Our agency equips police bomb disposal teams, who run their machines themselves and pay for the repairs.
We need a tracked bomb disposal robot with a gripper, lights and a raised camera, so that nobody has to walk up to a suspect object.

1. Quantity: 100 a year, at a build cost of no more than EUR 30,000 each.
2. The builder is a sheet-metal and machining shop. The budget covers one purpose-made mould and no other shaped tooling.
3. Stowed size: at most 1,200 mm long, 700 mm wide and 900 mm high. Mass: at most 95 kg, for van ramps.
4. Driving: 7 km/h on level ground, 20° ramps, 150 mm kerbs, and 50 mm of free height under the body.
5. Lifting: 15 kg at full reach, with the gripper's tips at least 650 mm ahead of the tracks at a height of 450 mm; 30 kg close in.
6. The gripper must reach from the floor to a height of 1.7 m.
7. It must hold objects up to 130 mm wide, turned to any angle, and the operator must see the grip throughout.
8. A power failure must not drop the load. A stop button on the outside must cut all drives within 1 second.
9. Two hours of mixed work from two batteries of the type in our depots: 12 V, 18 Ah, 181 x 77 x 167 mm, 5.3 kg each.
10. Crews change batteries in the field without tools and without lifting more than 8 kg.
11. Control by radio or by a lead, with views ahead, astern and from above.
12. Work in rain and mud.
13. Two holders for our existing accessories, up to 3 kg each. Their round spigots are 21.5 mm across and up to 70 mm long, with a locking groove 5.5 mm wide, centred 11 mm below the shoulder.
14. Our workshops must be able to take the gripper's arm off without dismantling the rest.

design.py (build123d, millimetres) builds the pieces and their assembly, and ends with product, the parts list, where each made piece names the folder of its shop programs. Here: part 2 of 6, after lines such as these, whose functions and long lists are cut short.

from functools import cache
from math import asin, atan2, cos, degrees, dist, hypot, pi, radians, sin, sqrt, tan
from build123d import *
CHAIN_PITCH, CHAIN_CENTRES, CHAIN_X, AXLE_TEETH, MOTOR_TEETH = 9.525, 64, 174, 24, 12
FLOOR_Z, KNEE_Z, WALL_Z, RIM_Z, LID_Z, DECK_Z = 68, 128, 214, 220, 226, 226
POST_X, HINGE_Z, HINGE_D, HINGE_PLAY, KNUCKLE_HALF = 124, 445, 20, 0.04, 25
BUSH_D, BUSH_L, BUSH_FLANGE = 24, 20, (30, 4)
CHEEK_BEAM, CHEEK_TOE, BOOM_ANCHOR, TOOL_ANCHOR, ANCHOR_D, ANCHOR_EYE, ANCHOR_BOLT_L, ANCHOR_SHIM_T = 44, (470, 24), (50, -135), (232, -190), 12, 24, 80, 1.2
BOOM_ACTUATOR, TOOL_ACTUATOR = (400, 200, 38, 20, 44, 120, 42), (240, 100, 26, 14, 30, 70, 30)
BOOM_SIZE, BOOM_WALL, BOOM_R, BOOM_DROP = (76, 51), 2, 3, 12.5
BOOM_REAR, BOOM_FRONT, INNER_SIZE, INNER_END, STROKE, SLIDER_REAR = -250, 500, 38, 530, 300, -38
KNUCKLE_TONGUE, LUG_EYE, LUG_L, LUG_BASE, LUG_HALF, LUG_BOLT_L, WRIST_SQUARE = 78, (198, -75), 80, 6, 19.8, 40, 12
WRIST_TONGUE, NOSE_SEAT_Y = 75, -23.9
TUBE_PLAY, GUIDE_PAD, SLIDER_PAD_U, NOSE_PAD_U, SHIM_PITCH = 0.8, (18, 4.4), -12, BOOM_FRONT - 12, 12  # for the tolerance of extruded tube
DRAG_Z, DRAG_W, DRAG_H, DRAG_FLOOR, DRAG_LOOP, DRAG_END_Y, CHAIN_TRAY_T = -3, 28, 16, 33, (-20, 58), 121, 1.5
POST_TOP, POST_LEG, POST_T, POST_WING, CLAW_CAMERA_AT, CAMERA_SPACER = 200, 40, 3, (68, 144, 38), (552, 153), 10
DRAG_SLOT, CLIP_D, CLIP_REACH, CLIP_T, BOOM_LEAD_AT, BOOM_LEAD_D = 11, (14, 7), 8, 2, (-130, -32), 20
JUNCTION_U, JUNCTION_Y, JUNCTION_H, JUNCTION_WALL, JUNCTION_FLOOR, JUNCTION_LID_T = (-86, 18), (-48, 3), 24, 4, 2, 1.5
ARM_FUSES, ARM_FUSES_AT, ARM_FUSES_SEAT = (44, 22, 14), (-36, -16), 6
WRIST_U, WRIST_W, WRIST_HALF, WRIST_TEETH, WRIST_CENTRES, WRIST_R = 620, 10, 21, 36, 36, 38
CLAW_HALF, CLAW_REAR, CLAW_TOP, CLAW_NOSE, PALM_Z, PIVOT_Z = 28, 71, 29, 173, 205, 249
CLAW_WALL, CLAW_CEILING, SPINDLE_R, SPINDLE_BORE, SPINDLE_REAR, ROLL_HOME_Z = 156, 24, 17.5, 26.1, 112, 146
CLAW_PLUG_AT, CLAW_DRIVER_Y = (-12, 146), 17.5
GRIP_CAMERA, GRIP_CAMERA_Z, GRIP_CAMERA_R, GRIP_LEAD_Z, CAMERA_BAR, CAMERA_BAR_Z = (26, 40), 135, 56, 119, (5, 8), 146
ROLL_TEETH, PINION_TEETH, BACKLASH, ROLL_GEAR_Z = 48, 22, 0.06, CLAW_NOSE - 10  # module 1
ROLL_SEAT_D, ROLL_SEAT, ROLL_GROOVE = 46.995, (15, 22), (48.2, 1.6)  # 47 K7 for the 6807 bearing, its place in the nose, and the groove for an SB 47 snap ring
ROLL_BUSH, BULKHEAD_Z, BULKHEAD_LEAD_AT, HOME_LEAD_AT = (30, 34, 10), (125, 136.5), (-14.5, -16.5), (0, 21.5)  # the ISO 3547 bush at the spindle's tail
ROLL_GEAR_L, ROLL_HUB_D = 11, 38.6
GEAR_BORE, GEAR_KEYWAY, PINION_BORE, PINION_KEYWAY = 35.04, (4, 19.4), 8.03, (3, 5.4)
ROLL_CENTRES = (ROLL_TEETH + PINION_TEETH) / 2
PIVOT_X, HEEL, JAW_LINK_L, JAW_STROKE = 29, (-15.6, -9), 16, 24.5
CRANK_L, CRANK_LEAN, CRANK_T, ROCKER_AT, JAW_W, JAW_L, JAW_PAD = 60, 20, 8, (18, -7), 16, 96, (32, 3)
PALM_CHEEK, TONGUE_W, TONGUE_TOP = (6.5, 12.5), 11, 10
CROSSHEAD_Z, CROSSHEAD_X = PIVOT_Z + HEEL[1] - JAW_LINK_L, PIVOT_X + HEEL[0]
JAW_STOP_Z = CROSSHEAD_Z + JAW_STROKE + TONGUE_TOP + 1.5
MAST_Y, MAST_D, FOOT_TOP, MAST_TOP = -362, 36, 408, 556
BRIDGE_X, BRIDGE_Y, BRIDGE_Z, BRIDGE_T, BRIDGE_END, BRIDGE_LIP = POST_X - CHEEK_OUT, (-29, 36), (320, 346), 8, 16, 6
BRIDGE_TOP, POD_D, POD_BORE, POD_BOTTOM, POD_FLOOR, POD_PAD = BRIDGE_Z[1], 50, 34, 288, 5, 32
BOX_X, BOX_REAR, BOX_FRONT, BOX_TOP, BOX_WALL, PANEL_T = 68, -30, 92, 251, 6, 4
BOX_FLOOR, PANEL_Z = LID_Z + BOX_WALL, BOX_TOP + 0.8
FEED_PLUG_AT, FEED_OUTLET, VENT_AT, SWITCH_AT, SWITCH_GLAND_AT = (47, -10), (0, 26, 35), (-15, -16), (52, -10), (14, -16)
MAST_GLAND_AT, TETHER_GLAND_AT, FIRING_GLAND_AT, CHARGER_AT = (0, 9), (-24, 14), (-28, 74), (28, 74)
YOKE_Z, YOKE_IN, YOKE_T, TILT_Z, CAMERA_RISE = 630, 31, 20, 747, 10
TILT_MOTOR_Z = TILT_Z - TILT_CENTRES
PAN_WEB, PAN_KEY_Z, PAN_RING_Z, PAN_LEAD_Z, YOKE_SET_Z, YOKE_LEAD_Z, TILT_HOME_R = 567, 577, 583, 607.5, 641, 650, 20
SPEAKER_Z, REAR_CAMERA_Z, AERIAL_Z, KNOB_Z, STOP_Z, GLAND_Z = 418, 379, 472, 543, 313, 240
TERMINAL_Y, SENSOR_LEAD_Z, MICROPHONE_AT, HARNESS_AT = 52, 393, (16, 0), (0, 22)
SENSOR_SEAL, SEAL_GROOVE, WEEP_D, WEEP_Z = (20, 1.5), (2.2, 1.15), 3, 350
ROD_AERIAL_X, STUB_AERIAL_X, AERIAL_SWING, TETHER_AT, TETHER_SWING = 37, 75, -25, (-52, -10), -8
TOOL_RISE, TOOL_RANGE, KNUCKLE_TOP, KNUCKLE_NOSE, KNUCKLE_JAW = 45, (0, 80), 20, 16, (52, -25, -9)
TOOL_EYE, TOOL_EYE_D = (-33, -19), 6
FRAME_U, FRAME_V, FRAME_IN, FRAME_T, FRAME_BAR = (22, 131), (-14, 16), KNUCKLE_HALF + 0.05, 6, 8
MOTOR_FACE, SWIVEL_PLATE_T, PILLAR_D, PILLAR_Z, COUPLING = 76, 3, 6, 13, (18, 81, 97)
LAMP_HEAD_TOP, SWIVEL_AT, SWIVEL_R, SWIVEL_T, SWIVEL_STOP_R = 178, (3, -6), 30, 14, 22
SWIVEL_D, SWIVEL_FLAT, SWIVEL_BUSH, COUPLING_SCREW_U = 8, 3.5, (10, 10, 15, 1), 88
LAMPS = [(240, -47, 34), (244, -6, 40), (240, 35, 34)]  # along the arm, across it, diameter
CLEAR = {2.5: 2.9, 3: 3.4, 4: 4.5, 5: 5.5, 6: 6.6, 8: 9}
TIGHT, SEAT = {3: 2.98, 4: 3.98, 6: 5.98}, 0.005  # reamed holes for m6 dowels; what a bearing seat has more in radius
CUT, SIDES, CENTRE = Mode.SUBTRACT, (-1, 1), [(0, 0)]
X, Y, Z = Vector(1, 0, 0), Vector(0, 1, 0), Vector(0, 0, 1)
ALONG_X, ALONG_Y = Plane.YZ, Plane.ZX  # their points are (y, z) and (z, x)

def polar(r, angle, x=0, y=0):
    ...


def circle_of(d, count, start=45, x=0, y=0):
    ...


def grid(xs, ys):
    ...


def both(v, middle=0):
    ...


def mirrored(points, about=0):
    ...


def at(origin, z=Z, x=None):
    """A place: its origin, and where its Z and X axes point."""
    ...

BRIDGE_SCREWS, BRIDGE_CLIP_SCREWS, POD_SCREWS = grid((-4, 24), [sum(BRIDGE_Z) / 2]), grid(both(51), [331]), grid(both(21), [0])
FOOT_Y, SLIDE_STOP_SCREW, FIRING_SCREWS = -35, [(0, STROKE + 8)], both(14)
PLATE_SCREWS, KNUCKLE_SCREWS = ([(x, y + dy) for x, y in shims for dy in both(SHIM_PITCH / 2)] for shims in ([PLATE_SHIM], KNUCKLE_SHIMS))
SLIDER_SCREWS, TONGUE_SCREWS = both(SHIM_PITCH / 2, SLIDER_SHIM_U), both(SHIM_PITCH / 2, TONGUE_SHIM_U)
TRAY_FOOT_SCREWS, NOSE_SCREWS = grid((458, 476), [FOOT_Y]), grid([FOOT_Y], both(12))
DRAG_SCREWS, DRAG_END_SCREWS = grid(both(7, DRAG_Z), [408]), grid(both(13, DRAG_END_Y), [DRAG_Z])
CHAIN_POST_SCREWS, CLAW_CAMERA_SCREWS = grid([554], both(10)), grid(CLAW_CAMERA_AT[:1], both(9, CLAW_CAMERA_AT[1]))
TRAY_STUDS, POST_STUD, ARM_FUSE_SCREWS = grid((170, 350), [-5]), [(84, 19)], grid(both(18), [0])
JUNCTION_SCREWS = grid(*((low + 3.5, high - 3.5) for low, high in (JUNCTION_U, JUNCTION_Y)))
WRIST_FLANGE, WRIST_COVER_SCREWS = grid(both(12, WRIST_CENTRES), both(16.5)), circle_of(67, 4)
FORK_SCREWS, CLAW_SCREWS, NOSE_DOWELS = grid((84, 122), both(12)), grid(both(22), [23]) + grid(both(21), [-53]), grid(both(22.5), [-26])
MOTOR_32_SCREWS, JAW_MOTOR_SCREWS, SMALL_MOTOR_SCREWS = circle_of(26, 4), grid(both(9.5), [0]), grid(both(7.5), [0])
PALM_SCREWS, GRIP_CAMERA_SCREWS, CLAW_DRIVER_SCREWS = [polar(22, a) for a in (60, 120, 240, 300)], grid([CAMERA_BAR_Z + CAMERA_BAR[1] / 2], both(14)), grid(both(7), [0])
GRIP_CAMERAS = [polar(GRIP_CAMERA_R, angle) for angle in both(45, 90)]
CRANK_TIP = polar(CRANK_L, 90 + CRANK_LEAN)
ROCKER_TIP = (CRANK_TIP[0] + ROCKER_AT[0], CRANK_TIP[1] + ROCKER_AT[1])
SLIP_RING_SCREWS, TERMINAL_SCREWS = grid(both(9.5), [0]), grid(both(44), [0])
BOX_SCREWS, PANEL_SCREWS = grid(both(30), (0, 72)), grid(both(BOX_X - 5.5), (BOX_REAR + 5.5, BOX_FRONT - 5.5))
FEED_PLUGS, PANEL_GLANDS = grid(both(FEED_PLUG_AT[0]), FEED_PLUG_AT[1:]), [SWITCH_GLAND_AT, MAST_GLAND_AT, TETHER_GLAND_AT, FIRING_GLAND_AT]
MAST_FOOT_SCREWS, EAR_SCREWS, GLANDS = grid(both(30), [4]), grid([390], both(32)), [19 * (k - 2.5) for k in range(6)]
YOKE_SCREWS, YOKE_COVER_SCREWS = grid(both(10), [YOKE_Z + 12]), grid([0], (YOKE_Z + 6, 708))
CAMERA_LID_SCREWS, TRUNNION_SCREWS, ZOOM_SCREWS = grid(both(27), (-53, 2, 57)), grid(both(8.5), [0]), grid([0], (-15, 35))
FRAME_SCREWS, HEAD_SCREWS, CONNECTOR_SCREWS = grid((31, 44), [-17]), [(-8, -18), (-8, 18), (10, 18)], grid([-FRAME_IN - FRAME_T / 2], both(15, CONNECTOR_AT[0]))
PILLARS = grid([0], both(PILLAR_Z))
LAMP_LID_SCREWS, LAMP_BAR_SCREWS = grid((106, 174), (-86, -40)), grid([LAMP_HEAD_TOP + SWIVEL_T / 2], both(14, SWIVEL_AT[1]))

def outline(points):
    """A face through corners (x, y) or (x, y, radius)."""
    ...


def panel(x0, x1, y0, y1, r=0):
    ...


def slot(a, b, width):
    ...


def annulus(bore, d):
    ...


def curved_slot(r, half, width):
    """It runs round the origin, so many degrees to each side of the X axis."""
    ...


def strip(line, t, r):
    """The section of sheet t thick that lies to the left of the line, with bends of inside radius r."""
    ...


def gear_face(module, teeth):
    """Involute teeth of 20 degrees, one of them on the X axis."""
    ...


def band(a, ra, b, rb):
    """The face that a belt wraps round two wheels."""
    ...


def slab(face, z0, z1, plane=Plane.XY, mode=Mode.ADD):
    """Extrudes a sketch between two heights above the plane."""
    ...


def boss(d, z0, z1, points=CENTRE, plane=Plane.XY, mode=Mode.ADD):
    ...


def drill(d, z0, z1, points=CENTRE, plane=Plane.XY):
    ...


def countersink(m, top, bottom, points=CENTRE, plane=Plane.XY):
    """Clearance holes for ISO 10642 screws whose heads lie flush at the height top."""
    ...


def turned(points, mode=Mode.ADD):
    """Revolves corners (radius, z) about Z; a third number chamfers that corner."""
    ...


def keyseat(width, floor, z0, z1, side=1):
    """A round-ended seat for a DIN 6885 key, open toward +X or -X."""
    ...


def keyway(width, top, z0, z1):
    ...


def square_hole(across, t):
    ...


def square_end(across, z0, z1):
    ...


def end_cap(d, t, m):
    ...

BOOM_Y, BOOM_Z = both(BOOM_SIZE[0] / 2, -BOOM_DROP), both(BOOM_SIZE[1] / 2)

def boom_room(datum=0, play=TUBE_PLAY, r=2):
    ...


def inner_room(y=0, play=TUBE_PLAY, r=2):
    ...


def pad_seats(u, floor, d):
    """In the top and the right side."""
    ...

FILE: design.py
def make_actuator_lug():
    """Welded under the boom; its fork takes the actuator's rod."""
    (x, y), top, gap = LUG_EYE, BOOM_Y[0], BOOM_ACTUATOR[3] / 2 + 0.3
    with BuildPart() as lug:
        slab(outline(mirrored([(x - LUG_L / 2, top), (x - LUG_L / 2, top - LUG_BASE - 2, 2), (x - 9, y - 14, 13)], x)), *both(LUG_HALF))
        slab(panel(*both(LUG_L / 2, x), y - 20, top - LUG_BASE), *both(gap), mode=CUT)
        drill(ANCHOR_D, *both(LUG_HALF), [LUG_EYE])
    return lug.part


def make_outer_boom():
    with BuildPart() as tube:
        slab(panel(*BOOM_Y, *BOOM_Z, BOOM_R), BOOM_REAR, BOOM_FRONT, ALONG_X)
        slab(boom_room(0, 0, BOOM_R - BOOM_WALL), BOOM_REAR, BOOM_FRONT, ALONG_X, CUT)
        drill(CLEAR[5], *BOOM_Z, PLATE_SCREWS + KNUCKLE_SCREWS)
        drill(CLEAR[5], BOOM_Z[0], 0, TRAY_FOOT_SCREWS)
        drill(CLEAR[6], BOOM_Y[0], -30, SLIDE_STOP_SCREW, ALONG_Y)
        drill(BOOM_LEAD_D, BOOM_Z[0], 0, [BOOM_LEAD_AT])  # passes the motor's plug
    return tube.part


def make_inner_boom():
    with BuildPart() as tube:
        slab(panel(*both(INNER_SIZE / 2), *both(INNER_SIZE / 2), BOOM_R), 2, INNER_END, ALONG_X)
        slab(inner_room(0, 0, BOOM_R - BOOM_WALL), 2, INNER_END, ALONG_X, CUT)
        drill(CLEAR[4], *both(INNER_SIZE / 2), grid([0], SLIDER_SCREWS), ALONG_Y)
        drill(CLEAR[5], *both(INNER_SIZE / 2), grid(TONGUE_SCREWS, [0]))
    return tube.part


def make_boom_foot():
    """Stands on the tube's floor, carries the nose bush, and takes the screws of bush and tray."""
    left, right = BOOM_Z
    with BuildPart() as foot:
        slab(outline([(left, 450), (left, BOOM_FRONT), (right, BOOM_FRONT), (right, 487), (-4, 487), (-4, 450)]), BOOM_Y[0], NOSE_SEAT_Y, ALONG_Y)
        slab(boom_room(), BOOM_REAR, BOOM_FRONT, ALONG_X, Mode.INTERSECT)
        drill(5, left, -4, TRAY_FOOT_SCREWS)
        drill(4, BOOM_FRONT, BOOM_FRONT - 11, NOSE_SCREWS, ALONG_X)
    return foot.part


def make_slide_stop():
    """Ends the slide's stroke."""
    floor = BOOM_Y[0] + BOOM_WALL
    with BuildPart() as stop:
        slab(panel(*both(6, SLIDE_STOP_SCREW[0][1]), floor, floor + 20), *both(BOOM_Z[1] - BOOM_WALL - 1.5))
        drill(6, floor, floor + 20, SLIDE_STOP_SCREW, ALONG_Y)
    return stop.part


def make_nose_bush():
    near, far = INNER_SIZE / 2 + 0.05, INNER_SIZE / 2 + TUBE_PLAY
    with BuildPart() as bush:
        slab(boom_room() & panel(NOSE_SEAT_Y, 30, -30, 30), BOOM_FRONT - 24, BOOM_FRONT, ALONG_X)
        slab(panel(*BOOM_Y, *BOOM_Z, BOOM_R), BOOM_FRONT, BOOM_FRONT + 4, ALONG_X)
        slab(panel(-near, far, -near, far, BOOM_R + 0.05), BOOM_FRONT - 24, BOOM_FRONT + 4, ALONG_X, CUT)
        pad_seats(NOSE_PAD_U, 0, GUIDE_PAD[0] - 0.05)
        drill(CLEAR[4], BOOM_FRONT, BOOM_FRONT + 4, NOSE_SCREWS, ALONG_X)
    return bush.part


def make_guide_pad():
    """Faced to leave 0.1 of play in the tube at hand."""
    with BuildPart() as pad:
        turned([(0, 0), (GUIDE_PAD[0] / 2, 0, 0.3), (GUIDE_PAD[0] / 2, GUIDE_PAD[1], 0.3), (0, GUIDE_PAD[1])])
    return pad.part


def make_boom_slider():
    """Guides the tail of the inner tube and holds the nut."""
    with BuildPart() as slider:
        slab(boom_room(0.05), SLIDER_REAR, 2, ALONG_X)
        slab(inner_room(), 2, 32, ALONG_X)
        pad_seats(SLIDER_PAD_U, INNER_SIZE / 2, GUIDE_PAD[0] - 0.05)
        drill(13, SLIDER_REAR, 32, plane=ALONG_X)
        drill(22, SLIDER_REAR, SLIDER_REAR + 28, plane=ALONG_X)
        drill(39, SLIDER_REAR, SLIDER_REAR + 9, plane=ALONG_X)
        drill(4, SLIDER_REAR, SLIDER_REAR + 23, grid(both(15), [0]), ALONG_X)
        drill(4, *both(INNER_SIZE / 2), grid([0], SLIDER_SCREWS), ALONG_Y)
        drill(5.92, BOOM_Y[0], BOOM_Y[0] + 5.3, [(0, -18)], ALONG_Y)  # magnet for the reed switches
    return slider.part


def make_slide_motor_plate():
    with BuildPart() as plate:
        slab(boom_room(), SLIDER_REAR - 12, SLIDER_REAR, ALONG_X)
        drill(16, SLIDER_REAR - 12, SLIDER_REAR, plane=ALONG_X)
        countersink(3, SLIDER_REAR, SLIDER_REAR - 12, MOTOR_32_SCREWS, ALONG_X)
        drill(5, *BOOM_Z, PLATE_SCREWS)
    return plate.part


TRAY_FACE, TRAY_SPAN, TRAY_FLOOR_END = BOOM_Z[0] - CHAIN_TRAY_T, (-66, 484), 422
CHAIN_TRAY_LINE = [(-45, TRAY_FACE), (DRAG_FLOOR, TRAY_FACE), (DRAG_FLOOR, DRAG_Z + 17)]
POST_FACE = -WRIST_HALF - POST_T
CHAIN_POST_LINE = [(POST_WING[2], INNER_END + POST_T), (-WRIST_HALF, INNER_END + POST_T), (-WRIST_HALF, INNER_END + POST_LEG)]
# The junction box's sockets, with their threads
SOCKETS = {name: (m, at((u, y, JUNCTION_H / 2), way)) for name, m, u, y, way in (
    ("feed", 16, JUNCTION_U[1], -13, X), ("slide", 12, JUNCTION_U[1], -34, X), ("claw", 16, JUNCTION_U[0], -32, -X), ("wrist", 12, JUNCTION_U[0], -11, -X),
    ("rear reed", 8, -22, JUNCTION_Y[0], -Y), ("front reed", 8, -52, JUNCTION_Y[0], -Y), ("camera", 8, -68, JUNCTION_Y[0], -Y))}


def make_chain_tray():
    """Screwed to the boom's left side; its floor lies over the boom."""
    with BuildPart() as tray:
        slab(strip(CHAIN_TRAY_LINE, CHAIN_TRAY_T, 2), *TRAY_SPAN, ALONG_X)
        slab(outline([(TRAY_FLOOR_END, 50), (TRAY_FLOOR_END, 22), (TRAY_FLOOR_END + 26, -22, 8), (BOOM_FRONT, -22), (BOOM_FRONT, 50)]), -40, 40, mode=CUT)
        drill(CLEAR[5], -30, 0, PLATE_SCREWS + TRAY_FOOT_SCREWS)
        drill(5.4, DRAG_FLOOR - 3, DRAG_FLOOR, DRAG_SCREWS, ALONG_Y)
        drill(4, -30, 0, TRAY_STUDS)
        for u in range(15, 390, 105):
            slab(slot(*grid([DRAG_Z], both(38, u)), 16), DRAG_FLOOR - 3, DRAG_FLOOR, ALONG_Y, CUT)  # dirt falls out of the chain here
    return tray.part

def make_junction_box():
    """Every lead of the boom plugs into it, and it holds their fuses; its X runs rearward from its two screws."""
    seat = [(ARM_FUSES_AT[0] + x, ARM_FUSES_AT[1] + y) for x, y in ARM_FUSE_SCREWS]
    with BuildPart() as box:
        slab(panel(*JUNCTION_U, *JUNCTION_Y, 3), 0, JUNCTION_H)
        slab(panel(*(v - s * JUNCTION_WALL for span in (JUNCTION_U, JUNCTION_Y) for v, s in zip(span, SIDES)), 9), JUNCTION_FLOOR, JUNCTION_H, mode=CUT)
        boss(8, 0, ARM_FUSES_SEAT, seat)
        drill(3, 0, ARM_FUSES_SEAT, seat)
        drill(CLEAR[5], 0, JUNCTION_FLOOR, [(0, y) for _, y in PLATE_SCREWS])
        drill(3, JUNCTION_H - 9, JUNCTION_H, JUNCTION_SCREWS)
        for m, place in SOCKETS.values():
            drill(m, -10, 0, plane=Plane(place))
    return box.part


def make_junction_lid():
    with BuildPart() as lid:
        slab(panel(*JUNCTION_U, *JUNCTION_Y, 3), 0, JUNCTION_LID_T)
        drill(CLEAR[3], 0, JUNCTION_LID_T, JUNCTION_SCREWS)
    return lid.part


def lead_slot():
    """Open to the side, so that finished leads are laid in."""
    return slot((DRAG_END_Y, DRAG_Z - 6), (DRAG_END_Y, POST_WING[2] + DRAG_SLOT), DRAG_SLOT)


def make_chain_post():
    """Carries the moving end of the cable chain and the claw camera."""
    low, high, wide = POST_WING
    with BuildPart() as post:
        slab(strip(CHAIN_POST_LINE, POST_T, POST_T), -20, POST_TOP, ALONG_Y)
        slab(panel(-30, low, POST_FACE - 1, wide + 1), INNER_END, INNER_END + 3 * POST_T, ALONG_X, CUT)
        slab(outline([(high, wide + 1), (high, 10, 6), (POST_TOP + 1, 10), (POST_TOP + 1, wide + 1)]), INNER_END, INNER_END + POST_T, ALONG_X, CUT)
        drill(CLEAR[5], POST_FACE, -WRIST_HALF, CHAIN_POST_SCREWS)
        drill(CLEAR[4], POST_FACE, -WRIST_HALF, CLAW_CAMERA_SCREWS)
        drill(CLEAR[4], INNER_END, INNER_END + POST_T, DRAG_END_SCREWS, ALONG_X)
        drill(4, INNER_END, INNER_END + POST_T, POST_STUD, ALONG_X)
        slab(lead_slot(), INNER_END, INNER_END + POST_T, ALONG_X, CUT)
    return post.part


# ---------------------------------------------------------------- Wrist and claw

def make_wrist_housing():
    neck = INNER_END - WRIST_U
    with BuildPart() as housing:
        slab(outline([(neck, -31), (-23, -31, 10), (-14, -35), (WRIST_R, 0), (WRIST_R, 54, 3), (-WRIST_R, 54, 2), (-WRIST_R, 15, 4), (neck, 15)]), *both(WRIST_HALF))
        boss(2 * WRIST_R, *both(WRIST_HALF))
        slab(inner_room(-WRIST_W), neck - WRIST_TONGUE, neck, ALONG_X)
        slab(panel(-17, 3, neck + 6, -WRIST_R - 4, 7), -31, 10, ALONG_Y, CUT)
        drill(60, *both(WRIST_HALF))
        drill(28, *both(WRIST_R), [(WRIST_CENTRES, 0)], ALONG_X)
        drill(5, *both(WRIST_HALF), [(x - WRIST_U, -WRIST_W) for x in TONGUE_SCREWS])
        drill(5, -WRIST_HALF, 14 - WRIST_HALF, [(x - WRIST_U, y - WRIST_W) for x, y in CHAIN_POST_SCREWS])
        for s in SIDES:
            drill(3, s * WRIST_HALF, s * (WRIST_HALF - 7.5), WRIST_COVER_SCREWS)
            drill(3, s * WRIST_R, s * (WRIST_R - 9), WRIST_FLANGE, ALONG_X)
    return housing.part


def make_wrist_cover():
    """Seats a 6902 bearing."""
    with BuildPart() as cover:
        turned([(14, -5, 0.5), (29.98, -5, 0.5), (29.98, 0), (WRIST_R, 0), (WRIST_R, 5, 0.5), (11.5, 5), (11.5, 2), (14, 2)])
        countersink(3, 5, 0, WRIST_COVER_SCREWS)
    return cover.part


def make_worm_cap():
    """Closes the wrist's worm bore."""
    with BuildPart() as cap:
        slab(panel(-16.5, 16.5, *both(WRIST_HALF), 4), 0, 3)
        boss(27.96, -3.5, 0)
        drill(22, -3.5, -1.5)
        countersink(3, 3, 0, [(y - WRIST_CENTRES, z) for y, z in WRIST_FLANGE])
    return cap.part


def make_wrist_shaft():
    """Its square ends sit in the claw's fork."""
    r, end = 7.5 + SEAT, CLAW_HALF + 5.5
    with BuildPart() as shaft:
        turned([(0, -end), (r, -end, 0.5), (r, end, 0.5), (0, end)])
        for s in SIDES:
            keyseat(5, 4.5, -12.5, 12.5, s)
            square_end(WRIST_SQUARE, s * CLAW_HALF, s * end)
            drill(5, s * end, s * (end - 16))
    return shaft.part


def make_wrist_cap():
    return end_cap(24, 5, 5)


def make_claw_fork():
    with BuildPart() as fork:
        slab(outline([(0, 24), (0, 0), (-6, -23), (72, -44, 20), (104, -20, 30), (132, -20, 6), (132, 20, 6), (72, 20)]), 0, 6)
        boss(48, 0, 6)
        square_hole(WRIST_SQUARE, 6)
        drill(CLEAR[5], 0, 6, FORK_SCREWS)
    return fork.part


def claw_section():
    return outline(mirrored([(-CLAW_HALF, CLAW_TOP, 7), (-CLAW_HALF, -ROLL_CENTRES - 25, 10)]))


ROLL_MOTOR_AT = [(0, -ROLL_CENTRES)]


def make_claw_housing():
    """Its bulkhead seats the bush of the spindle's tail, 60 behind the ball bearing in the nose."""
    (rear, front), (journal, seat, length) = BULKHEAD_Z, ROLL_BUSH
    with BuildPart() as housing:
        slab(claw_section(), CLAW_REAR, CLAW_NOSE)
        slab(panel(-19, 19, -ROLL_CENTRES - 10, CLAW_CEILING, 10.5), CLAW_REAR, rear, mode=CUT)
        drill(45, CLAW_REAR, rear, ROLL_MOTOR_AT)
        drill(33, rear, CLAW_WALL, ROLL_MOTOR_AT)
        slab(outline(mirrored([(-19, CLAW_CEILING, 14), (-19, -21, 6.5)])), front, CLAW_NOSE, mode=CUT)
        drill(seat, front - length, front)
        drill(journal + 0.8, rear, front)
        drill(7, rear, front, [BULKHEAD_LEAD_AT])
        drill(4.5, rear, front, [HOME_LEAD_AT])
        drill(16, CLAW_WALL, CLAW_NOSE, ROLL_MOTOR_AT)
        drill(52, CLAW_WALL + 5, CLAW_NOSE)
        drill(34, CLAW_WALL + 5, CLAW_NOSE, ROLL_MOTOR_AT)
        countersink(3, CLAW_WALL + 5, CLAW_WALL, [(x, y - ROLL_CENTRES) for x, y in MOTOR_32_SCREWS])
        drill(4, CLAW_REAR, CLAW_REAR + 10, CLAW_SCREWS)
        drill(4, CLAW_NOSE, CLAW_NOSE - 14, CLAW_SCREWS)
        drill(TIGHT[4], CLAW_NOSE, CLAW_NOSE - 7, NOSE_DOWELS)
        drill(5, *both(CLAW_HALF), [(t, c) for c, t in FORK_SCREWS], ALONG_X)
        drill(16, -CLAW_HALF, 0, [CLAW_PLUG_AT], ALONG_X)
        drill(4, 0, CLAW_TOP, GRIP_CAMERA_SCREWS, ALONG_Y)
        drill(8, 0, CLAW_TOP, [(GRIP_LEAD_Z, 0)], ALONG_Y)  # passes the cameras' plugs
    return housing.part


def make_camera_bar():
    """Holds two cameras a quarter turn apart, so that the jaws never hide the pads from both, and the claw camera sees between them."""
    high, t = CAMERA_BAR
    with BuildPart() as bar:
        slab(panel(*both(CLAW_HALF), CLAW_TOP, CLAW_TOP + high), 0, t)
        boss(GRIP_CAMERA[0] + 8, 0, t, GRIP_CAMERAS)
        fillet(bar.edges().filter_by(Axis.Z).sort_by(Axis.Y)[:4], 3.5)
        drill(GRIP_CAMERA[0] + 0.1, 0, t, GRIP_CAMERAS)
        for s, (x, y) in zip((1, -1), GRIP_CAMERAS):
            drill(4, x, x + s * (GRIP_CAMERA[0] / 2 + 4), [(y, t / 2)], ALONG_X)
        drill(CLEAR[4], CLAW_TOP, CLAW_TOP + high, [(t / 2, x) for _, x in GRIP_CAMERA_SCREWS], ALONG_Y)
    return bar.part


def make_claw_cover():
    with BuildPart() as cover:
        slab(claw_section(), 0, 3)
        drill(CLEAR[4], 0, 3, CLAW_SCREWS)
        countersink(3, 0, 3, SLIP_RING_SCREWS + [(x, CLAW_DRIVER_Y) for x, _ in CLAW_DRIVER_SCREWS])
    return cover.part


NOSE_GROOVE = (ROLL_GROOVE[0], ROLL_SEAT[0] - ROLL_GROOVE[1], ROLL_SEAT[0])


def make_claw_nose():
    """Holds the 6807 bearing between its lip and a snap ring, and the pinion's outer needle bearing; two dowels line it up with the bush and the motor."""
    with BuildPart() as nose:
        slab(claw_section(), 0, 13)
        slab(outline(mirrored([(-CLAW_HALF, CLAW_TOP, 7), (-CLAW_HALF, -CLAW_HALF, CLAW_HALF)])), 13, 24)
        drill(42, 0, 24)
        drill(ROLL_SEAT_D, 0, ROLL_SEAT[1])
        drill(*NOSE_GROOVE)
        drill(11.98, 0, 8.5, ROLL_MOTOR_AT)
        drill(4.02, 0, 7, NOSE_DOWELS)
        drill(CLEAR[4], 0, 24, CLAW_SCREWS)
        drill(8, 6.5, 24, CLAW_SCREWS)
    return nose.part


def make_roll_spindle():
    """The jaw motor lies in its bore, and its tail runs in the bush; four M5 on a 44 circle take the palm."""
    r, groove, flange = SPINDLE_R + SEAT, ROLL_GEAR_Z - 1.6, PALM_Z - 7
    tail, step, shoulder = ROLL_BUSH[0] / 2 - 0.02, BULKHEAD_Z[1] + 1.5, CLAW_NOSE + ROLL_SEAT[1]
    with BuildPart() as spindle:
        turned([(SPINDLE_BORE / 2, SPINDLE_REAR), (tail, SPINDLE_REAR, 0.7), (tail, step), (r, step, 0.5), (r, groove), (16.5, groove), (16.5, ROLL_GEAR_Z), (r, ROLL_GEAR_Z), (r, shoulder), (19.2, shoulder), (19.2, flange),
                (27, flange), (27, PALM_Z, 0.5), (SPINDLE_BORE / 2, PALM_Z)])
        keyseat(4, SPINDLE_R - 2.3, *both(4, ROLL_GEAR_Z + 5.5))
        drill(5, flange, PALM_Z, PALM_SCREWS)
        drill(3.1, SPINDLE_R - 2.2, r, [(ROLL_HOME_Z, 0)], ALONG_Y)  # magnet for the home switch
    return spindle.part


def make_roll_spacer():
    """Between the gear's hub and the bearing's inner ring."""
    length = CLAW_NOSE + ROLL_SEAT[0] - ROLL_GEAR_Z - ROLL_GEAR_L
    with BuildPart() as spacer:
        turned([(SPINDLE_R + 0.1, 0, 0.3), (ROLL_HUB_D / 2, 0), (ROLL_HUB_D / 2, length), (SPINDLE_R + 0.1, length, 0.3)])
    return spacer.part


def make_roll_gear(bore=GEAR_BORE):
    with BuildPart() as gear:
        slab(gear_face(1, ROLL_TEETH), 0, 9.5)
        boss(ROLL_HUB_D, 9.5, ROLL_GEAR_L)
        drill(bore, 0, ROLL_GEAR_L)
        keyway(*GEAR_KEYWAY, 0, ROLL_GEAR_L)
    return gear.part


def make_roll_pinion(bore=PINION_BORE):
    with BuildPart() as pinion:
        slab(gear_face(1, PINION_TEETH), 0, 10)
        drill(bore, 0, 10)
        keyway(*PINION_KEYWAY, 0, 10)
    return pinion.part


def make_palm():
    """The slots in its cheeks keep the crosshead square when one jaw grips first."""
    half, (inside, outside) = PIVOT_X + ROCKER_AT[0] + 7, PALM_CHEEK
    with BuildPart() as palm:
        slab(outline(mirrored([(-17, 26, 9), (-30, outside, 9), (-half, outside), (-half, -outside), (-30, -outside, 9), (-17, -26, 9)])), PALM_Z, PALM_Z + 8)
        for s in SIDES:
            slab(panel(-half, half, s * inside, s * outside), PALM_Z + 8, PIVOT_Z + 7)
            slab(panel(-12, 12, s * inside, s * outside), PIVOT_Z + 7, JAW_STOP_Z + 4)
        slab(panel(*both(TONGUE_W / 2), *both(outside)), CROSSHEAD_Z - 7, JAW_STOP_Z + 4, mode=CUT)
        drill(7, PALM_Z, PALM_Z + 8)
        countersink(5, PALM_Z + 8, PALM_Z, PALM_SCREWS)
        countersink(3, PALM_Z + 8, PALM_Z, JAW_MOTOR_SCREWS)
        drill(6.05, *both(outside), [(PIVOT_Z + z, s * (PIVOT_X + x)) for s in SIDES for x, z in (*CENTRE, ROCKER_AT)], ALONG_Y)
        drill(TIGHT[3], -12, 12, grid(both(sum(PALM_CHEEK) / 2), [JAW_STOP_Z]), ALONG_X)
    return palm.part


def make_crosshead():
    """The nut of the jaw screw; its tongues run in the palm's slots."""
    with BuildPart() as crosshead:
        slab(panel(*both(CROSSHEAD_X + 4.5), *both(CRANK_T / 2)), -5, 4.5)
        slab(panel(*both(TONGUE_W / 2 - 0.05), *both(PALM_CHEEK[1])), -5, TONGUE_TOP)
        drill(6, -5, TONGUE_TOP)
        drill(TIGHT[4], *both(CRANK_T / 2), grid([0], both(CROSSHEAD_X)), ALONG_Y)
    return crosshead.part


def make_jaw_link():
    with BuildPart() as link:
        slab(slot((0, 0), (0, JAW_LINK_L), 9), 0, 2)
        drill(4.05, 0, 2, grid([0], (0, JAW_LINK_L)))
    return link.part


def make_jaw_crank():
    with BuildPart() as crank:
        for end in (HEEL, CRANK_TIP):
            slab(band((0, 0), 7, end, 5), *both(CRANK_T / 2))
        drill(TIGHT[6], *both(CRANK_T / 2))
        drill(TIGHT[4], *both(CRANK_T / 2), [HEEL, CRANK_TIP])
    return crank.part


def make_jaw_rocker():
    """With the crank it makes a parallelogram, so that the pads stay parallel from shut to 150 apart."""
    with BuildPart() as rocker:
        slab(band((0, 0), 6, CRANK_TIP, 4.5), *both(CRANK_T / 2))
        drill(TIGHT[6], *both(CRANK_T / 2))
        drill(TIGHT[4], *both(CRANK_T / 2), [CRANK_TIP])
    return rocker.part


def make_jaw():
    face = JAW_PAD[1] - PIVOT_X
    with BuildPart() as jaw:
        slab(outline([(face, JAW_L), (face, 51, 5), (-1, 41.5, 5), (6, 50, 5), (-11, 72, 30), (face + 6, JAW_L, 2)]), *both(JAW_W / 2))
        slab(panel(face, 10, 40, JAW_L - JAW_PAD[0] - 1), *both(CRANK_T / 2 + 0.25), mode=CUT)
        drill(4.05, *both(JAW_W / 2), [CRANK_TIP, ROCKER_TIP])
    return jaw.part


def make_jaw_pad():
    with BuildPart() as pad:
        slab(panel(*both(JAW_PAD[0] / 2), *both(JAW_W / 2)), 0, JAW_PAD[1])
    return pad.part


# ---------------------------------------------------------------- Connection box and camera mast: about the mast's axis

def box_outline():
    return panel(*both(BOX_X), BOX_REAR, BOX_FRONT, 3)


def box_room():
    return panel(*both(BOX_X - BOX_WALL), BOX_REAR + BOX_WALL, BOX_FRONT - BOX_WALL, 9)


def make_connection_box():
    with BuildPart() as box:
        slab(box_outline(), LID_Z, BOX_TOP)
        slab(box_room(), BOX_FLOOR, BOX_TOP, mode=CUT)
        drill(4, BOX_TOP - 12, BOX_TOP, PANEL_SCREWS)
        drill(5, LID_Z, BOX_FLOOR, BOX_SCREWS)
        drill(25, LID_Z, BOX_FLOOR, [HARNESS_AT])
        countersink(3, LID_Z, BOX_FLOOR, [(x, TERMINAL_Y) for x, _ in TERMINAL_SCREWS])
        drill(12, BOX_REAR, BOX_REAR + 12, grid([GLAND_Z], GLANDS), ALONG_Y)
    return box.part


def make_panel_gasket():
    """1 thick; the panel squeezes it to 0.8."""
    with BuildPart() as gasket:
        slab(box_outline() - box_room(), 0, 1)
        drill(CLEAR[4], 0, 1, PANEL_SCREWS)
    return gasket.part


def make_box_panel():
    """The top of the connection box; the plugs of both arms stand on it."""
    with BuildPart() as plate:
        slab(box_outline(), 0, PANEL_T)
        drill(CLEAR[4], 0, PANEL_T, PANEL_SCREWS)
        drill(22, 0, PANEL_T, FEED_PLUGS)
        drill(16, 0, PANEL_T, [CHARGER_AT])
        drill(12, 0, PANEL_T, [VENT_AT, *PANEL_GLANDS])
    return plate.part


def make_mast_bridge():
    """Ties the two towers together and carries the mast; the bay under it is open."""
    (rear, front), (bottom, top), under = BRIDGE_Y, BRIDGE_Z, BRIDGE_TOP - BRIDGE_T
    with BuildPart() as bridge:
        slab(panel(*both(BRIDGE_X), rear, front), bottom, top)
        slab(outline(mirrored([(-32, rear - 1), (-32, rear + BRIDGE_LIP), (BRIDGE_END - BRIDGE_X, rear + BRIDGE_LIP, 6.5), (BRIDGE_END - BRIDGE_X, front + 1)])), bottom, under, mode=CUT)
        drill(25, under, top)
        drill(6, under, top, MAST_FOOT_SCREWS)
        countersink(4, top, under, POD_SCREWS)
        drill(12, under, top, [TETHER_AT])
        drill(16, under, top, [SWITCH_AT])
        drill(4, rear, rear + BRIDGE_LIP, [(z, x) for x, z in BRIDGE_CLIP_SCREWS], ALONG_Y)
        for s in SIDES:
            drill(6, s * BRIDGE_X, s * (BRIDGE_X - 13), BRIDGE_SCREWS, ALONG_X)
    return bridge.part


def make_stop_pod():
    """Hangs under the mast, whose lead passes through it, and carries the stop button."""
    top = BRIDGE_TOP - BRIDGE_T
    with BuildPart() as pod:
        slab(outline(mirrored([(-POD_PAD / 2, BRIDGE_Y[0], 2), (-POD_D / 2, -8, POD_D / 2), (-POD_D / 2, POD_D / 2, POD_D / 2 - 0.5)])), POD_BOTTOM, top)
        drill(POD_BORE, POD_BOTTOM + POD_FLOOR, top)
        drill(10, POD_BOTTOM, POD_BOTTOM + POD_FLOOR, [MAST_GLAND_AT])
        drill(4, top - 12, top, POD_SCREWS)
        drill(22, BRIDGE_Y[0], -8, [(STOP_Z, 0)], ALONG_Y)
    return pod.part


def make_mast_foot():
    with BuildPart() as foot:
        slab(outline(mirrored([(-40, -24, 2), (-40, 10, 4), (-16, 24, 6)])), BRIDGE_TOP, FOOT_TOP)
        drill(MAST_D + 0.1, BRIDGE_TOP, FOOT_TOP)
        drill(CLEAR[6], BRIDGE_TOP, FOOT_TOP, MAST_FOOT_SCREWS)
        drill(6, -24, -8, EAR_SCREWS, ALONG_Y)
        drill(6, 10, 24, grid((BRIDGE_TOP + 14, FOOT_TOP - 14), [0]), ALONG_Y)
        drill(10, -24, -10, [(SENSOR_LEAD_Z, 0)], ALONG_Y)  # leads of camera and speaker
        drill(WEEP_D, 10, 24, [(WEEP_Z, 0)], ALONG_Y)  # drains the mast
    return foot.part


def make_mast_tube():
    with BuildPart() as tube:
        boss(MAST_D, BRIDGE_TOP, MAST_TOP)
        drill(MAST_D - 6, BRIDGE_TOP, MAST_TOP)
        drill(CLEAR[6], -MAST_D, 0, [(KNOB_Z, 0)], ALONG_Y)
        drill(CLEAR[6], -MAST_D, 0, [(0, KNOB_Z)], ALONG_X)
        drill(10, -MAST_D, 0, [(SENSOR_LEAD_Z, 0)], ALONG_Y)
        drill(WEEP_D, 0, MAST_D, [(WEEP_Z, 0)], ALONG_Y)
    return tube.part


def make_sensor_housing():
    """Holds the speaker above the rear camera. An O-ring seals its one opening against the mast foot."""
    with BuildPart() as housing:
        slab(outline(mirrored([(-19, REAR_CAMERA_Z - 19, 16), (-24, SPEAKER_Z - 20, 12), (-27, SPEAKER_Z + 22, 6), (-10, SPEAKER_Z + 28, 10)])), 0, 46)
        slab(panel(-42, 42, 378, 402, 10), 0, 8)
        drill(43.2, 22, 46, [(0, SPEAKER_Z)])
        drill(40, 8, 22, [(0, SPEAKER_Z)])  # room for the leads
        drill(30.2, 16, 46, [(0, REAR_CAMERA_Z)])
        drill(16, 0, 26, [(0, SENSOR_LEAD_Z)])
        slab(Pos(0, SENSOR_LEAD_Z) * annulus(SENSOR_SEAL[0], SENSOR_SEAL[0] + 2 * SEAL_GROOVE[0]), 0, SEAL_GROOVE[1], mode=CUT)
        drill(WEEP_D, REAR_CAMERA_Z - 19, SENSOR_LEAD_Z, [(11, 0)], ALONG_Y)  # drain
        drill(CLEAR[6], 0, 8, [(x, z) for z, x in EAR_SCREWS])
        drill(8, SPEAKER_Z + 14, SPEAKER_Z + 28, [MICROPHONE_AT], ALONG_Y)
    return housing.part


def make_aerial_bracket():
    with BuildPart() as bracket:
        slab(band((0, 0), 26, (STUB_AERIAL_X, 0), 16), 0, 10)
        drill(MAST_D + 0.3, 0, 10)
        drill(8, 0, 10, grid((ROD_AERIAL_X, STUB_AERIAL_X), [0]))
        drill(5, -26, -10, [(0, 5)], ALONG_X)
    return bracket.part


def make_mast_collar():
    with BuildPart() as collar:
        turned([(MAST_D / 2 + 0.05, -13), (24, -13, 1), (24, 13, 1), (MAST_D / 2 + 0.05, 13)])
        drill(6, -MAST_D, 0, plane=ALONG_Y)
        drill(6, -MAST_D, 0, plane=ALONG_X)
    return collar.part


def make_pan_housing():
    """The gearmotor hangs under its web; a slip ring and two 6001 bearings sit above, with room for the ring's leads between them."""
    with BuildPart() as housing:
        turned([(12.5, 515), (14.9, 515, 0.7), (14.9, MAST_TOP), (17, MAST_TOP), (17, 628, 0.5), (13.99, 628, 0.3), (13.99, 612), (13, 612), (13, PAN_WEB + 4), (4, PAN_WEB + 4), (4, PAN_WEB), (12.5, PAN_WEB)])
        countersink(3, PAN_WEB + 4, PAN_WEB, SMALL_MOTOR_SCREWS)
        drill(2.5, PAN_WEB, PAN_WEB + 4, grid([0], both(11.2)))
        drill(4, -17, 0, [(PAN_RING_Z + 17, 0)], ALONG_Y)
        drill(4, 0, 17, [(0, PAN_KEY_Z)], ALONG_X)  # key hole for the shaft's set screw, plugged by a screw
    return housing.part


def make_pan_shaft():
    """Hollow for the camera's leads."""
    top = YOKE_LEAD_Z - 3
    with BuildPart() as shaft:
        turned([(2, PAN_WEB + 6), (6 + SEAT, PAN_WEB + 6, 0.5), (6 + SEAT, 628), (8, 628), (8, YOKE_Z), (6, YOKE_Z), (6, top, 0.5), (3, top), (3, PAN_WEB + 21), (2, PAN_WEB + 20.6)])
        slab(panel(-7, 7, 5, 7), YOKE_Z + 6, top, mode=CUT)
        drill(3, 0, 7, [(0, PAN_KEY_Z)], ALONG_X)
        drill(3.1, -7, -3.8, [(0, PAN_KEY_Z)], ALONG_X)  # magnet for the home switch
        drill(4.5, -7, 0, [(0, PAN_LEAD_Z)], ALONG_X)
    return shaft.part


def make_yoke_base():
    """Its bore is blind, so that no rain enters the mast; the leads go on inside the left arm."""
    with BuildPart() as base:
        slab(panel(*both(YOKE_IN), -18, 18), YOKE_Z, YOKE_Z + 28)
        drill(12.02, YOKE_Z, YOKE_LEAD_Z + 3)
        drill(4.5, -YOKE_IN, 0, [(0, YOKE_LEAD_Z)], ALONG_X)
        drill(5, 0, 18, [(YOKE_SET_Z, 0)], ALONG_Y)
        for s in SIDES:
            drill(4, s * YOKE_IN, s * (YOKE_IN - 13), YOKE_SCREWS, ALONG_X)
    return base.part


def yoke_outline():
    return outline(mirrored([(-18, YOKE_Z), (-18, TILT_Z + 18, 18)]))


def make_yoke_arm():
    """The right one hides the tilt belt, the left one the leads."""
    with BuildPart() as arm:
        slab(yoke_outline(), 0, YOKE_T)
        slab(slot((0, TILT_MOTOR_Z), (0, TILT_Z), 30), 7, YOKE_T, mode=CUT)
        slab(slot((0, YOKE_LEAD_Z), (0, TILT_MOTOR_Z), 9), 7, YOKE_T, mode=CUT)
        drill(4.5, 0, 7, [(0, YOKE_LEAD_Z)])
        boss(9, 7, YOKE_T, YOKE_COVER_SCREWS[1:])
        drill(15.99, 0, 5, [(0, TILT_Z)])
        drill(13, 0, 7, [(0, TILT_Z)])
        drill(7, 0, 7, [(0, TILT_MOTOR_Z)])
        countersink(3, 7, 0, [(x, TILT_MOTOR_Z) for x, _ in SMALL_MOTOR_SCREWS])
        drill(CLEAR[4], 0, YOKE_T, YOKE_SCREWS)
        drill(8, 7, YOKE_T, YOKE_SCREWS)
        drill(3, YOKE_T - 9, YOKE_T, YOKE_COVER_SCREWS)
    return arm.part


def make_yoke_cover():
    with BuildPart() as cover:
        slab(yoke_outline(), 0, 2)
        drill(CLEAR[3], 0, 2, YOKE_COVER_SCREWS)
    return cover.part


def make_camera_case():
    with BuildPart() as case:
        slab(panel(-30, 30, -58, 62, 2), -29, 27)
        slab(panel(-24, 24, -54, 57, 6), -25, 27, mode=CUT)
        drill(3, 18, 27, CAMERA_LID_SCREWS)
        drill(8.05, -30, 30, plane=ALONG_X)
        for s in SIDES:
            countersink(3, s * 30, s * 24, TRUNNION_SCREWS, ALONG_X)
        countersink(3, -29, -25, ZOOM_SCREWS)
        drill(30, 57, 62, [(-3, 0)], ALONG_Y)
        drill(36.2, 60, 62, [(-3, 0)], ALONG_Y)
        drill(5.1, 55, 62, [(21, 14)], ALONG_Y)
        drill(6.1, -30, -27, [(0, -TILT_HOME_R)], ALONG_X)  # magnet for the home switch
    return case.part

def make_camera_lid():
    with BuildPart() as lid:
        slab(panel(-30, 30, -58, 72, 2), 0, 2)
        drill(CLEAR[3], 0, 2, CAMERA_LID_SCREWS)
    return lid.part


def make_trunnion():
    with BuildPart() as trunnion:
        turned([(2, -3), (12, -3), (12, 0), (4 + 0.6 * SEAT, 0), (4 + 0.6 * SEAT, 22, 0.4), (2, 22)])
        slab(panel(3.4, 5, -4, 4), 14, 22, mode=CUT)
        drill(3, -3, 0, TRUNNION_SCREWS)
    return trunnion.part


# ---------------------------------------------------------------- Tool arm: X along it, Z along its hinge pin

def make_knuckle():
    """The actuator's rod pulls on a pin in its forked tail; its jaw takes the frame."""
    (x, y), (end, under, over), gap = TOOL_EYE, KNUCKLE_JAW, TOOL_ACTUATOR[3] / 2 + 0.5
    with BuildPart() as knuckle:
        slab(outline([(x - 4, KNUCKLE_TOP, 6), (KNUCKLE_NOSE, KNUCKLE_TOP, 16), (KNUCKLE_NOSE, over, 6.1), (end, over, 2), (end, under, 3), (0, under, 20), (x + 8, y - 10, 20), (x - 10, y - 10, 10), (x - 10, -4, 20)]), *both(KNUCKLE_HALF))
        for reach, roof in ((x + 11, y + 12), (-6, y + 2)):
            slab(slot((0, x - 20), (0, reach), 2 * gap), y - 20, roof, ALONG_Y, CUT)
        drill(BUSH_D, *both(KNUCKLE_HALF))
        drill(TIGHT[TOOL_EYE_D], *both(KNUCKLE_HALF), [TOOL_EYE])
        for s in SIDES:
            drill(5, s * KNUCKLE_HALF, s * (KNUCKLE_HALF - 14), FRAME_SCREWS)
    return knuckle.part


def from_swivel(points):
    return [(SWIVEL_AT[0] + x, SWIVEL_AT[1] + y) for x, y in points]


def make_tool_frame():
    """Two rails and a cross bar; the swivel's drive lies open between them."""
    (root, end), (under, over), bar = FRAME_U, FRAME_V, FRAME_U[1] - FRAME_BAR
    with BuildPart() as frame:
        slab(outline([(root, over, 3), (end, over), (end, under), (root + 60, under, 30), (KNUCKLE_JAW[0], KNUCKLE_JAW[1], 10), (root, KNUCKLE_JAW[1], 3)]), *both(FRAME_IN + FRAME_T))
        slab(outline([(-FRAME_IN, 0), (FRAME_IN, 0), (FRAME_IN, bar, 3.1), (-FRAME_IN, bar, 3.1)]), KNUCKLE_JAW[1], over, ALONG_Y, CUT)
        drill(CLEAR[5], *both(FRAME_IN + FRAME_T), FRAME_SCREWS)
        drill(3, over - 10, over, CONNECTOR_SCREWS, ALONG_Y)
        drill(SWIVEL_BUSH[2] + 1, bar, end, [SWIVEL_AT], ALONG_X)
        drill(CLEAR[5], bar, end, HEAD_SCREWS, ALONG_X)
        countersink(3, end, bar, from_swivel(PILLARS), ALONG_X)
    return frame.part


def make_swivel_plate():
    """Holds the swivel's gearmotor on two pillars."""
    with BuildPart() as plate:
        slab(panel(-13, 13, *both(PILLAR_Z + 4.5), 4), 0, SWIVEL_PLATE_T)
        drill(6, 0, SWIVEL_PLATE_T)
        countersink(3, SWIVEL_PLATE_T, 0, SMALL_MOTOR_SCREWS)
        drill(CLEAR[3], 0, SWIVEL_PLATE_T, PILLARS)
    return plate.part


def make_swivel_shaft():
    """Its head is the coupling for the gearmotor; Z is the distance from the arm's hinge."""
    (d, low, high), r, shoulder, top = COUPLING, SWIVEL_D / 2 - 0.02, FRAME_U[1] - SWIVEL_BUSH[3] - 0.2, LAMP_HEAD_TOP + SWIVEL_T
    with BuildPart() as shaft:
        turned([(2, low), (d / 2, low, 1), (d / 2, high, 3), (6, high), (6, shoulder), (r, shoulder), (r, top, 0.5), (0, top), (0, high - 2.3), (2, high - 3)])
        slab(panel(-SWIVEL_D, -SWIVEL_FLAT, *both(SWIVEL_D)), LAMP_HEAD_TOP + 2, top, mode=CUT)
        drill(3, 0, d / 2, [(0, COUPLING_SCREW_U)], ALONG_X)
    return shaft.part


def make_lamp_head():
    """The box at its side holds the lamps' driver."""
    foot = FRAME_U[1]
    with BuildPart() as head:
        slab(outline([(-90, 102, 3), (-36, 102, 3), (-36, foot, 4.1), (46, foot, 3), (46, LAMP_HEAD_TOP, 3), (-90, LAMP_HEAD_TOP, 3)]), -14, 20, ALONG_Y)
        slab(panel(-85, -41, 110, 170, 6), -11, 20, ALONG_Y, CUT)
        drill(3, 11, 20, [(z, x) for x, z in LAMP_LID_SCREWS], ALONG_Y)
        drill(SWIVEL_BUSH[0], foot, LAMP_HEAD_TOP, [SWIVEL_AT], ALONG_X)
        drill(TIGHT[4], LAMP_HEAD_TOP - 8, LAMP_HEAD_TOP, from_swivel([(0, -SWIVEL_STOP_R)]), ALONG_X)
        drill(5, foot, foot + 15, HEAD_SCREWS, ALONG_X)
        drill(7, 102, 112, [(3, -63)], ALONG_X)
        drill(7, 168, LAMP_HEAD_TOP, [(3, -63)], ALONG_X)
    return head.part


def make_lamp_lid():
    with BuildPart() as lid:
        slab(panel(-90, -36, 102, LAMP_HEAD_TOP, 3), 0, 2)
        drill(CLEAR[3], 0, 2, [(z, x) for x, z in LAMP_LID_SCREWS])
    return lid.part


def make_lamp_swivel():
    """Turns the lamps from astern to ahead; a pin in its slot ends the half turn."""
    under, flat = SWIVEL_BUSH[3], -14 - SWIVEL_AT[0]
    with BuildPart() as swivel:
        boss(2 * SWIVEL_R, under, SWIVEL_T)
        slab(panel(-SWIVEL_R, flat, *both(SWIVEL_R)), under, SWIVEL_T, mode=CUT)
        drill(SWIVEL_D, under, SWIVEL_T)
        slab(curved_slot(SWIVEL_STOP_R, 89.5, 4.4), under, SWIVEL_T, mode=CUT)
        drill(5, flat, -4, [(z - SWIVEL_AT[1], x - LAMP_HEAD_TOP) for x, z in LAMP_BAR_SCREWS], ALONG_X)
        drill(5, flat, 0, [(0, SWIVEL_T / 2)], ALONG_X)
    return swivel.part


def make_lamp_bar():
    with BuildPart() as bar:
        slab(outline(mirrored([(-52, LAMP_HEAD_TOP + 1, 6), (-62, 240)], SWIVEL_AT[1])), 0, 5)
        for x, z, d in LAMPS:
            boss(d, 0, 5, [(z, x)])
        drill(CLEAR[6], 0, 5, [(z, x) for x, z, _ in LAMPS])
        drill(CLEAR[5], 0, 5, [(z, x) for x, z in LAMP_BAR_SCREWS])
    return bar.part


# ---------------------------------------------------------------- Bought parts

def standard(part, name):
    part.label = name
    return part


@cache
def screw(kind, m, length):
    """ISO 4762 cap, ISO 7380 button, ISO 10642 countersunk or ISO 4026 set screw."""
    tip = [(0, -length), (m / 2, -length, min(0.12 * m, 0.6))]
    rim, high = {"ISO4762": ({3: 2.75, 4: 3.5, 5: 4.25, 6: 5, 8: 6.5}[m], m), "ISO7380": ({3: 2.85, 4: 3.8, 5: 4.75, 6: 5.25, 8: 7}[m], 0.55 * m)}.get(kind, (0, 0))
    head = {"ISO4762": [(m / 2, 0), (rim, 0), (rim, high, 0.1 * m)],
            "ISO7380": [(m / 2, 0), (rim, 0), (rim, 0.15 * high), (0.88 * rim, 0.45 * high), (0.68 * rim, 0.78 * high), (0.4 * m, high)],
            "ISO10642": [(m / 2, -0.62 * m), (1.12 * m, 0)], "ISO4026": [(m / 2, 0)]}[kind]
    with BuildPart() as part:
        turned([*tip, *head, (0, high)])
        slab(outline(circle_of({"ISO4762": 0.92, "ISO4026": 0.58}.get(kind, 0.7) * m, 6, 0)), high - 0.45 * m, high, mode=CUT)
    return standard(part.part, f"{kind} M{m}x{length}")


def cap_screw(m, length):
    return screw("ISO4762", m, length)


def button_screw(m, length):
    return screw("ISO7380", m, length)


def flat_screw(m, length):
    return screw("ISO10642", m, length)


def set_screw(m, length):
    return screw("ISO4026", m, length)


def sleeve(bore, d, z0, z1, name=""):
    with BuildPart() as part:
        boss(d, z0, z1)
        if bore:
            drill(bore, z0, z1)
    return standard(part.part, name)


def dowel(d, length):
    with BuildPart() as part:
        turned([(0, 0), (d / 2, 0, d / 10), (d / 2, length, d / 10), (0, length)])
    return standard(part.part, f"ISO2338 {d}x{length}")


def hex_bolt(length):
    """Threaded up to its head."""
    with BuildPart() as part:
        turned([(0, -length), (4, -length, 0.6), (4, 0), (0, 0)])
        slab(outline(circle_of(15, 6, 0)), 0, 5.3)
    return standard(part.part, f"ISO4017 M8x{length}")


def thin_nut():
    with BuildPart() as part:
        slab(outline(circle_of(15, 6, 0)), 0, 4)
        drill(8, 0, 4)
    return standard(part.part, "ISO4035 M8")


def lock_nut(m=6):
    corners, flats, high = {4: (8.1, 3.2, 5), 6: (11.5, 5.2, 7), 10: (18.5, 8.4, 11.4)}[m]
    with BuildPart() as part:
        slab(outline(circle_of(corners, 6, 0)), 0, flats)
        turned([(0, flats), (0.41 * corners, flats), (0.35 * corners, high), (0, high)])
        drill(m, 0, high)
    return standard(part.part, f"ISO10511 M{m}")


def clinch_stud(m=6, length=20):
    return standard(revolved([(0, 0), (m / 2, 0), (m / 2, length, m / 10), (0, length)]), f"STUD M{m}x{length}")


def shoulder_screw():
    """Its shoulder is 0.1 higher than the tray is thick."""
    with BuildPart() as part:
        turned([(0, -6), (2, -6, 0.4), (2, 0), (2.75, 0), (2.75, 1.6), (4.25, 1.6, 0.4), (4.25, 4, 0.5), (0, 4)])
        slab(panel(-5, 5, -0.5, 0.5), 2.8, 4, mode=CUT)
    return part.part


def o_ring(bore, cord):
    with BuildPart() as part:
        Torus((bore + cord) / 2, cord / 2)
    return standard(part.part, f"ORING {bore}x{cord}")


def p_clip(d):
    """The leads run along X."""
    middle = [(d / 2 + CLIP_REACH, d / 2 + CLIP_T / 2)]
    with BuildPart() as part:
        slab(panel(-5, 5, -5, middle[0][0]), 0, CLIP_T)
        boss(d + CLIP_T, -5, 5, middle, ALONG_X)
        drill(d, -5, 5, middle, ALONG_X)
        drill(CLEAR[4], 0, CLIP_T)
    return part.part


def wing_nut():
    with BuildPart() as part:
        turned([(0, 0), (6, 0), (4.8, 7.8), (0, 7.8)])
        slab(outline([(z, x, r) for x, z, r in mirrored([(-5, 2.8, 0), (-15, 12, 2), (-13, 15.6, 1.5), (-9, 15.6, 1.5), (-4, 7.8, 0)])]), -1.2, 1.2, ALONG_Y)
        drill(6, 0, 16)
    return standard(part.part, "DIN315 M6")


BEARINGS = {"6204": (20, 47, 14), "6001": (12, 28, 8), "7001": (12, 28, 8), "6902": (15, 28, 7), "688": (8, 16, 5), "6807": (35, 47, 7)}


@cache
def bearing(number, ring):
    bore, outside, width = BEARINGS[number]
    split = bore + 0.32 * (outside - bore)
    name = "sealed ball bearing 6807-2RS, 35 x 47 x 7" if number == "6807" else f"BEARING {number}"
    return sleeve(*((bore, split) if ring == "inner" else (split + 0.1, outside)), 0, width, name)


def contact_bearing(ring):
    """Its row of balls is drawn as a ridge on the inner ring."""
    bore, outside, width = BEARINGS["7001"]
    seat, gap = (bore / 2, 0) if ring == "inner" else (outside / 2, 0.05)
    race = [(8.5 + gap, 0), (8.5 + gap, 2 - gap), (11.5 + gap, 2 - gap)]
    return standard(revolved([(seat, 0), *race, *((r, width - z) for r, z in race[::-1]), (seat, width)]), "angular-contact ball bearing 7001 A, 12 x 28 x 8, 30 degrees")


def circlip(bore, d, t, name, gap=3):
    with BuildPart() as part:
        boss(d, 0, t)
        drill(bore, 0, t)
        slab(panel(0, d, *both(gap / 2)), 0, t, mode=CUT)
    return standard(part.part, name)


def key(width, height, length):
    with BuildPart() as part:
        slab(slot(*grid([0], both(length / 2 - width / 2)), width), 0, height, ALONG_X)
    return standard(part.part, f"parallel key DIN 6885 A {width}x{height}x{length}")


def gland():
    with BuildPart() as part:
        turned([(0, -8), (6, -8), (6, 5.5), (8.4, 5.5), (8.4, 16), (7.9, 17.2), (6, 22), (0, 22)])
        slab(outline(circle_of(17.3, 6, 0)), 0, 3.5)
        drill(6.5, -8, 22)
    return standard(part.part, "GLAND M12")


def grommet(hole, bore, wall, rim, larger=1.04):
    """It is so many times larger than its hole."""
    return revolved([(bore / 2, -wall), (larger * hole / 2, -wall), (larger * hole / 2, 0), (rim / 2, 0), (rim / 2, 2, 0.5), (bore / 2, 2)])


def clinch_nut(m):
    shank, body, high = {3: (2.1, 3.15, 1.5), 4: (2.7, 3.95, 2)}[m]
    return standard(revolved([(m / 2, -0.9), (shank, -0.9), (shank, 0), (body, 0), (body, high), (m / 2, high)]), f"CLINCH M{m}")


def pitch_radius(teeth):
    return CHAIN_PITCH / 2 / sin(pi / teeth)


def sprocket(teeth, bore, hub, z0, z1, key_width, key_top):
    """ISO 606 06B-1; a tooth gap lies on the X axis."""
    r = pitch_radius(teeth)
    with BuildPart() as part:
        slab(outline([p for k in range(teeth) for p in (polar(r - 0.5, (k + 0.3) * 360 / teeth), polar(r + 3, (k + 0.45) * 360 / teeth), polar(r + 3, (k + 0.55) * 360 / teeth), polar(r - 0.5, (k + 0.7) * 360 / teeth))]), -2.6, 2.6)
        drill(6.6, -2.6, 2.6, circle_of(2 * r, teeth, 0))
        boss(hub, z0, z1)
        drill(bore, z0, z1)
        keyway(key_width, key_top, z0, z1)
        if teeth == MOTOR_TEETH:
            drill(5, 0, hub, [(9, 0)], ALONG_Y)
    return part.part


def roller_chain():
    """32 links; the axle's sprocket is at the origin."""
    big, small, motor = pitch_radius(AXLE_TEETH), pitch_radius(MOTOR_TEETH), (CHAIN_CENTRES, 0)
    half = [polar(big, 180 - 360 * k / AXLE_TEETH) for k in range(8)]
    last = [polar(small, 360 * k / MOTOR_TEETH, *motor) for k in (2, 1, 0)]
    half += [tuple(a + (b - a) * k / 7 for a, b in zip(half[-1], last[0])) for k in range(1, 7)] + last
    with BuildPart() as part:
        for z0, z1 in ((-5.5, -2.9), (2.9, 5.5)):
            slab(band((0, 0), big + 4.1, motor, small + 4.1) - band((0, 0), big - 4.1, motor, small - 4.1), z0, z1)
        boss(6.35, -2.9, 2.9, half + [(x, -y) for x, y in half[1:-1]])
    return part.part


def motor_case(steps, shaft, pilot=None, tapped=(), flange=None):
    """Gearhead, motor and encoder as (diameter, length) behind the face at z = 0. tapped: (m, points); flange: (sketch, thickness, m, points)."""
    line, z = [(0, 0)], 0
    for d, length in steps:
        line += [(d / 2, z), (d / 2, z - length, 0.4)]
        z -= length
    with BuildPart() as part:
        turned([*line, (0, z)])
        if flange:
            slab(flange[0], -flange[1], 0)
            drill(CLEAR[flange[2]], -flange[1], 0, flange[3])
        if pilot:
            boss(pilot[0], 0, pilot[1])
            drill(pilot[0] - 5, 0, pilot[1])
        if tapped:
            drill(tapped[0], -3 * tapped[0], 0, tapped[1])
        drill(shaft + 0.06, -2.5 * shaft, 0)
    return part.part


def motor_shaft(d, length, key_width=0, key_from=0, flat=0, journal=0):
    with BuildPart() as part:
        boss(d, 0.1 - 2.5 * d, length)
        if key_width:
            slab(panel(0, d / 2 + 0.4 * key_width, *both(key_width / 2)), key_from, length - journal)
        if flat:
            slab(panel(d / 2 - flat, d, -d, d), key_from, length, mode=CUT)
    return part.part


def worm(d, half, far, near, bore, key_width, module):
    """far, near: (journal diameter, from, to). The thread is drawn as ridges up to the pitch diameter."""
    root, top = d / 2 - 1.1 * module, d / 2 - 0.15
    ridges = [(r, (k + q) * pi * module) for k in range(-half, half) for r, q in ((root, 0.15), (top, 0.3), (top, 0.7), (root, 0.85))]
    with BuildPart() as part:
        turned([(0, far[1]), (far[0] / 2, far[1], 0.5), (far[0] / 2, far[2]), (far[0] / 2 + 2, far[2]), (far[0] / 2 + 2, far[2] + 2), (root, far[2] + 4), *ridges,
                (root, near[1] - 5), (near[0] / 2 + 2, near[1] - 3), (near[0] / 2 + 2, near[1]), (near[0] / 2, near[1]), (near[0] / 2, near[2], 0.5), (0, near[2])])
        drill(bore, near[2] - 2 * bore - 2, near[2])
        keyway(key_width, bore / 2 + 0.45 * key_width, near[2] - 2 * bore - 2, near[2])
    return part.part
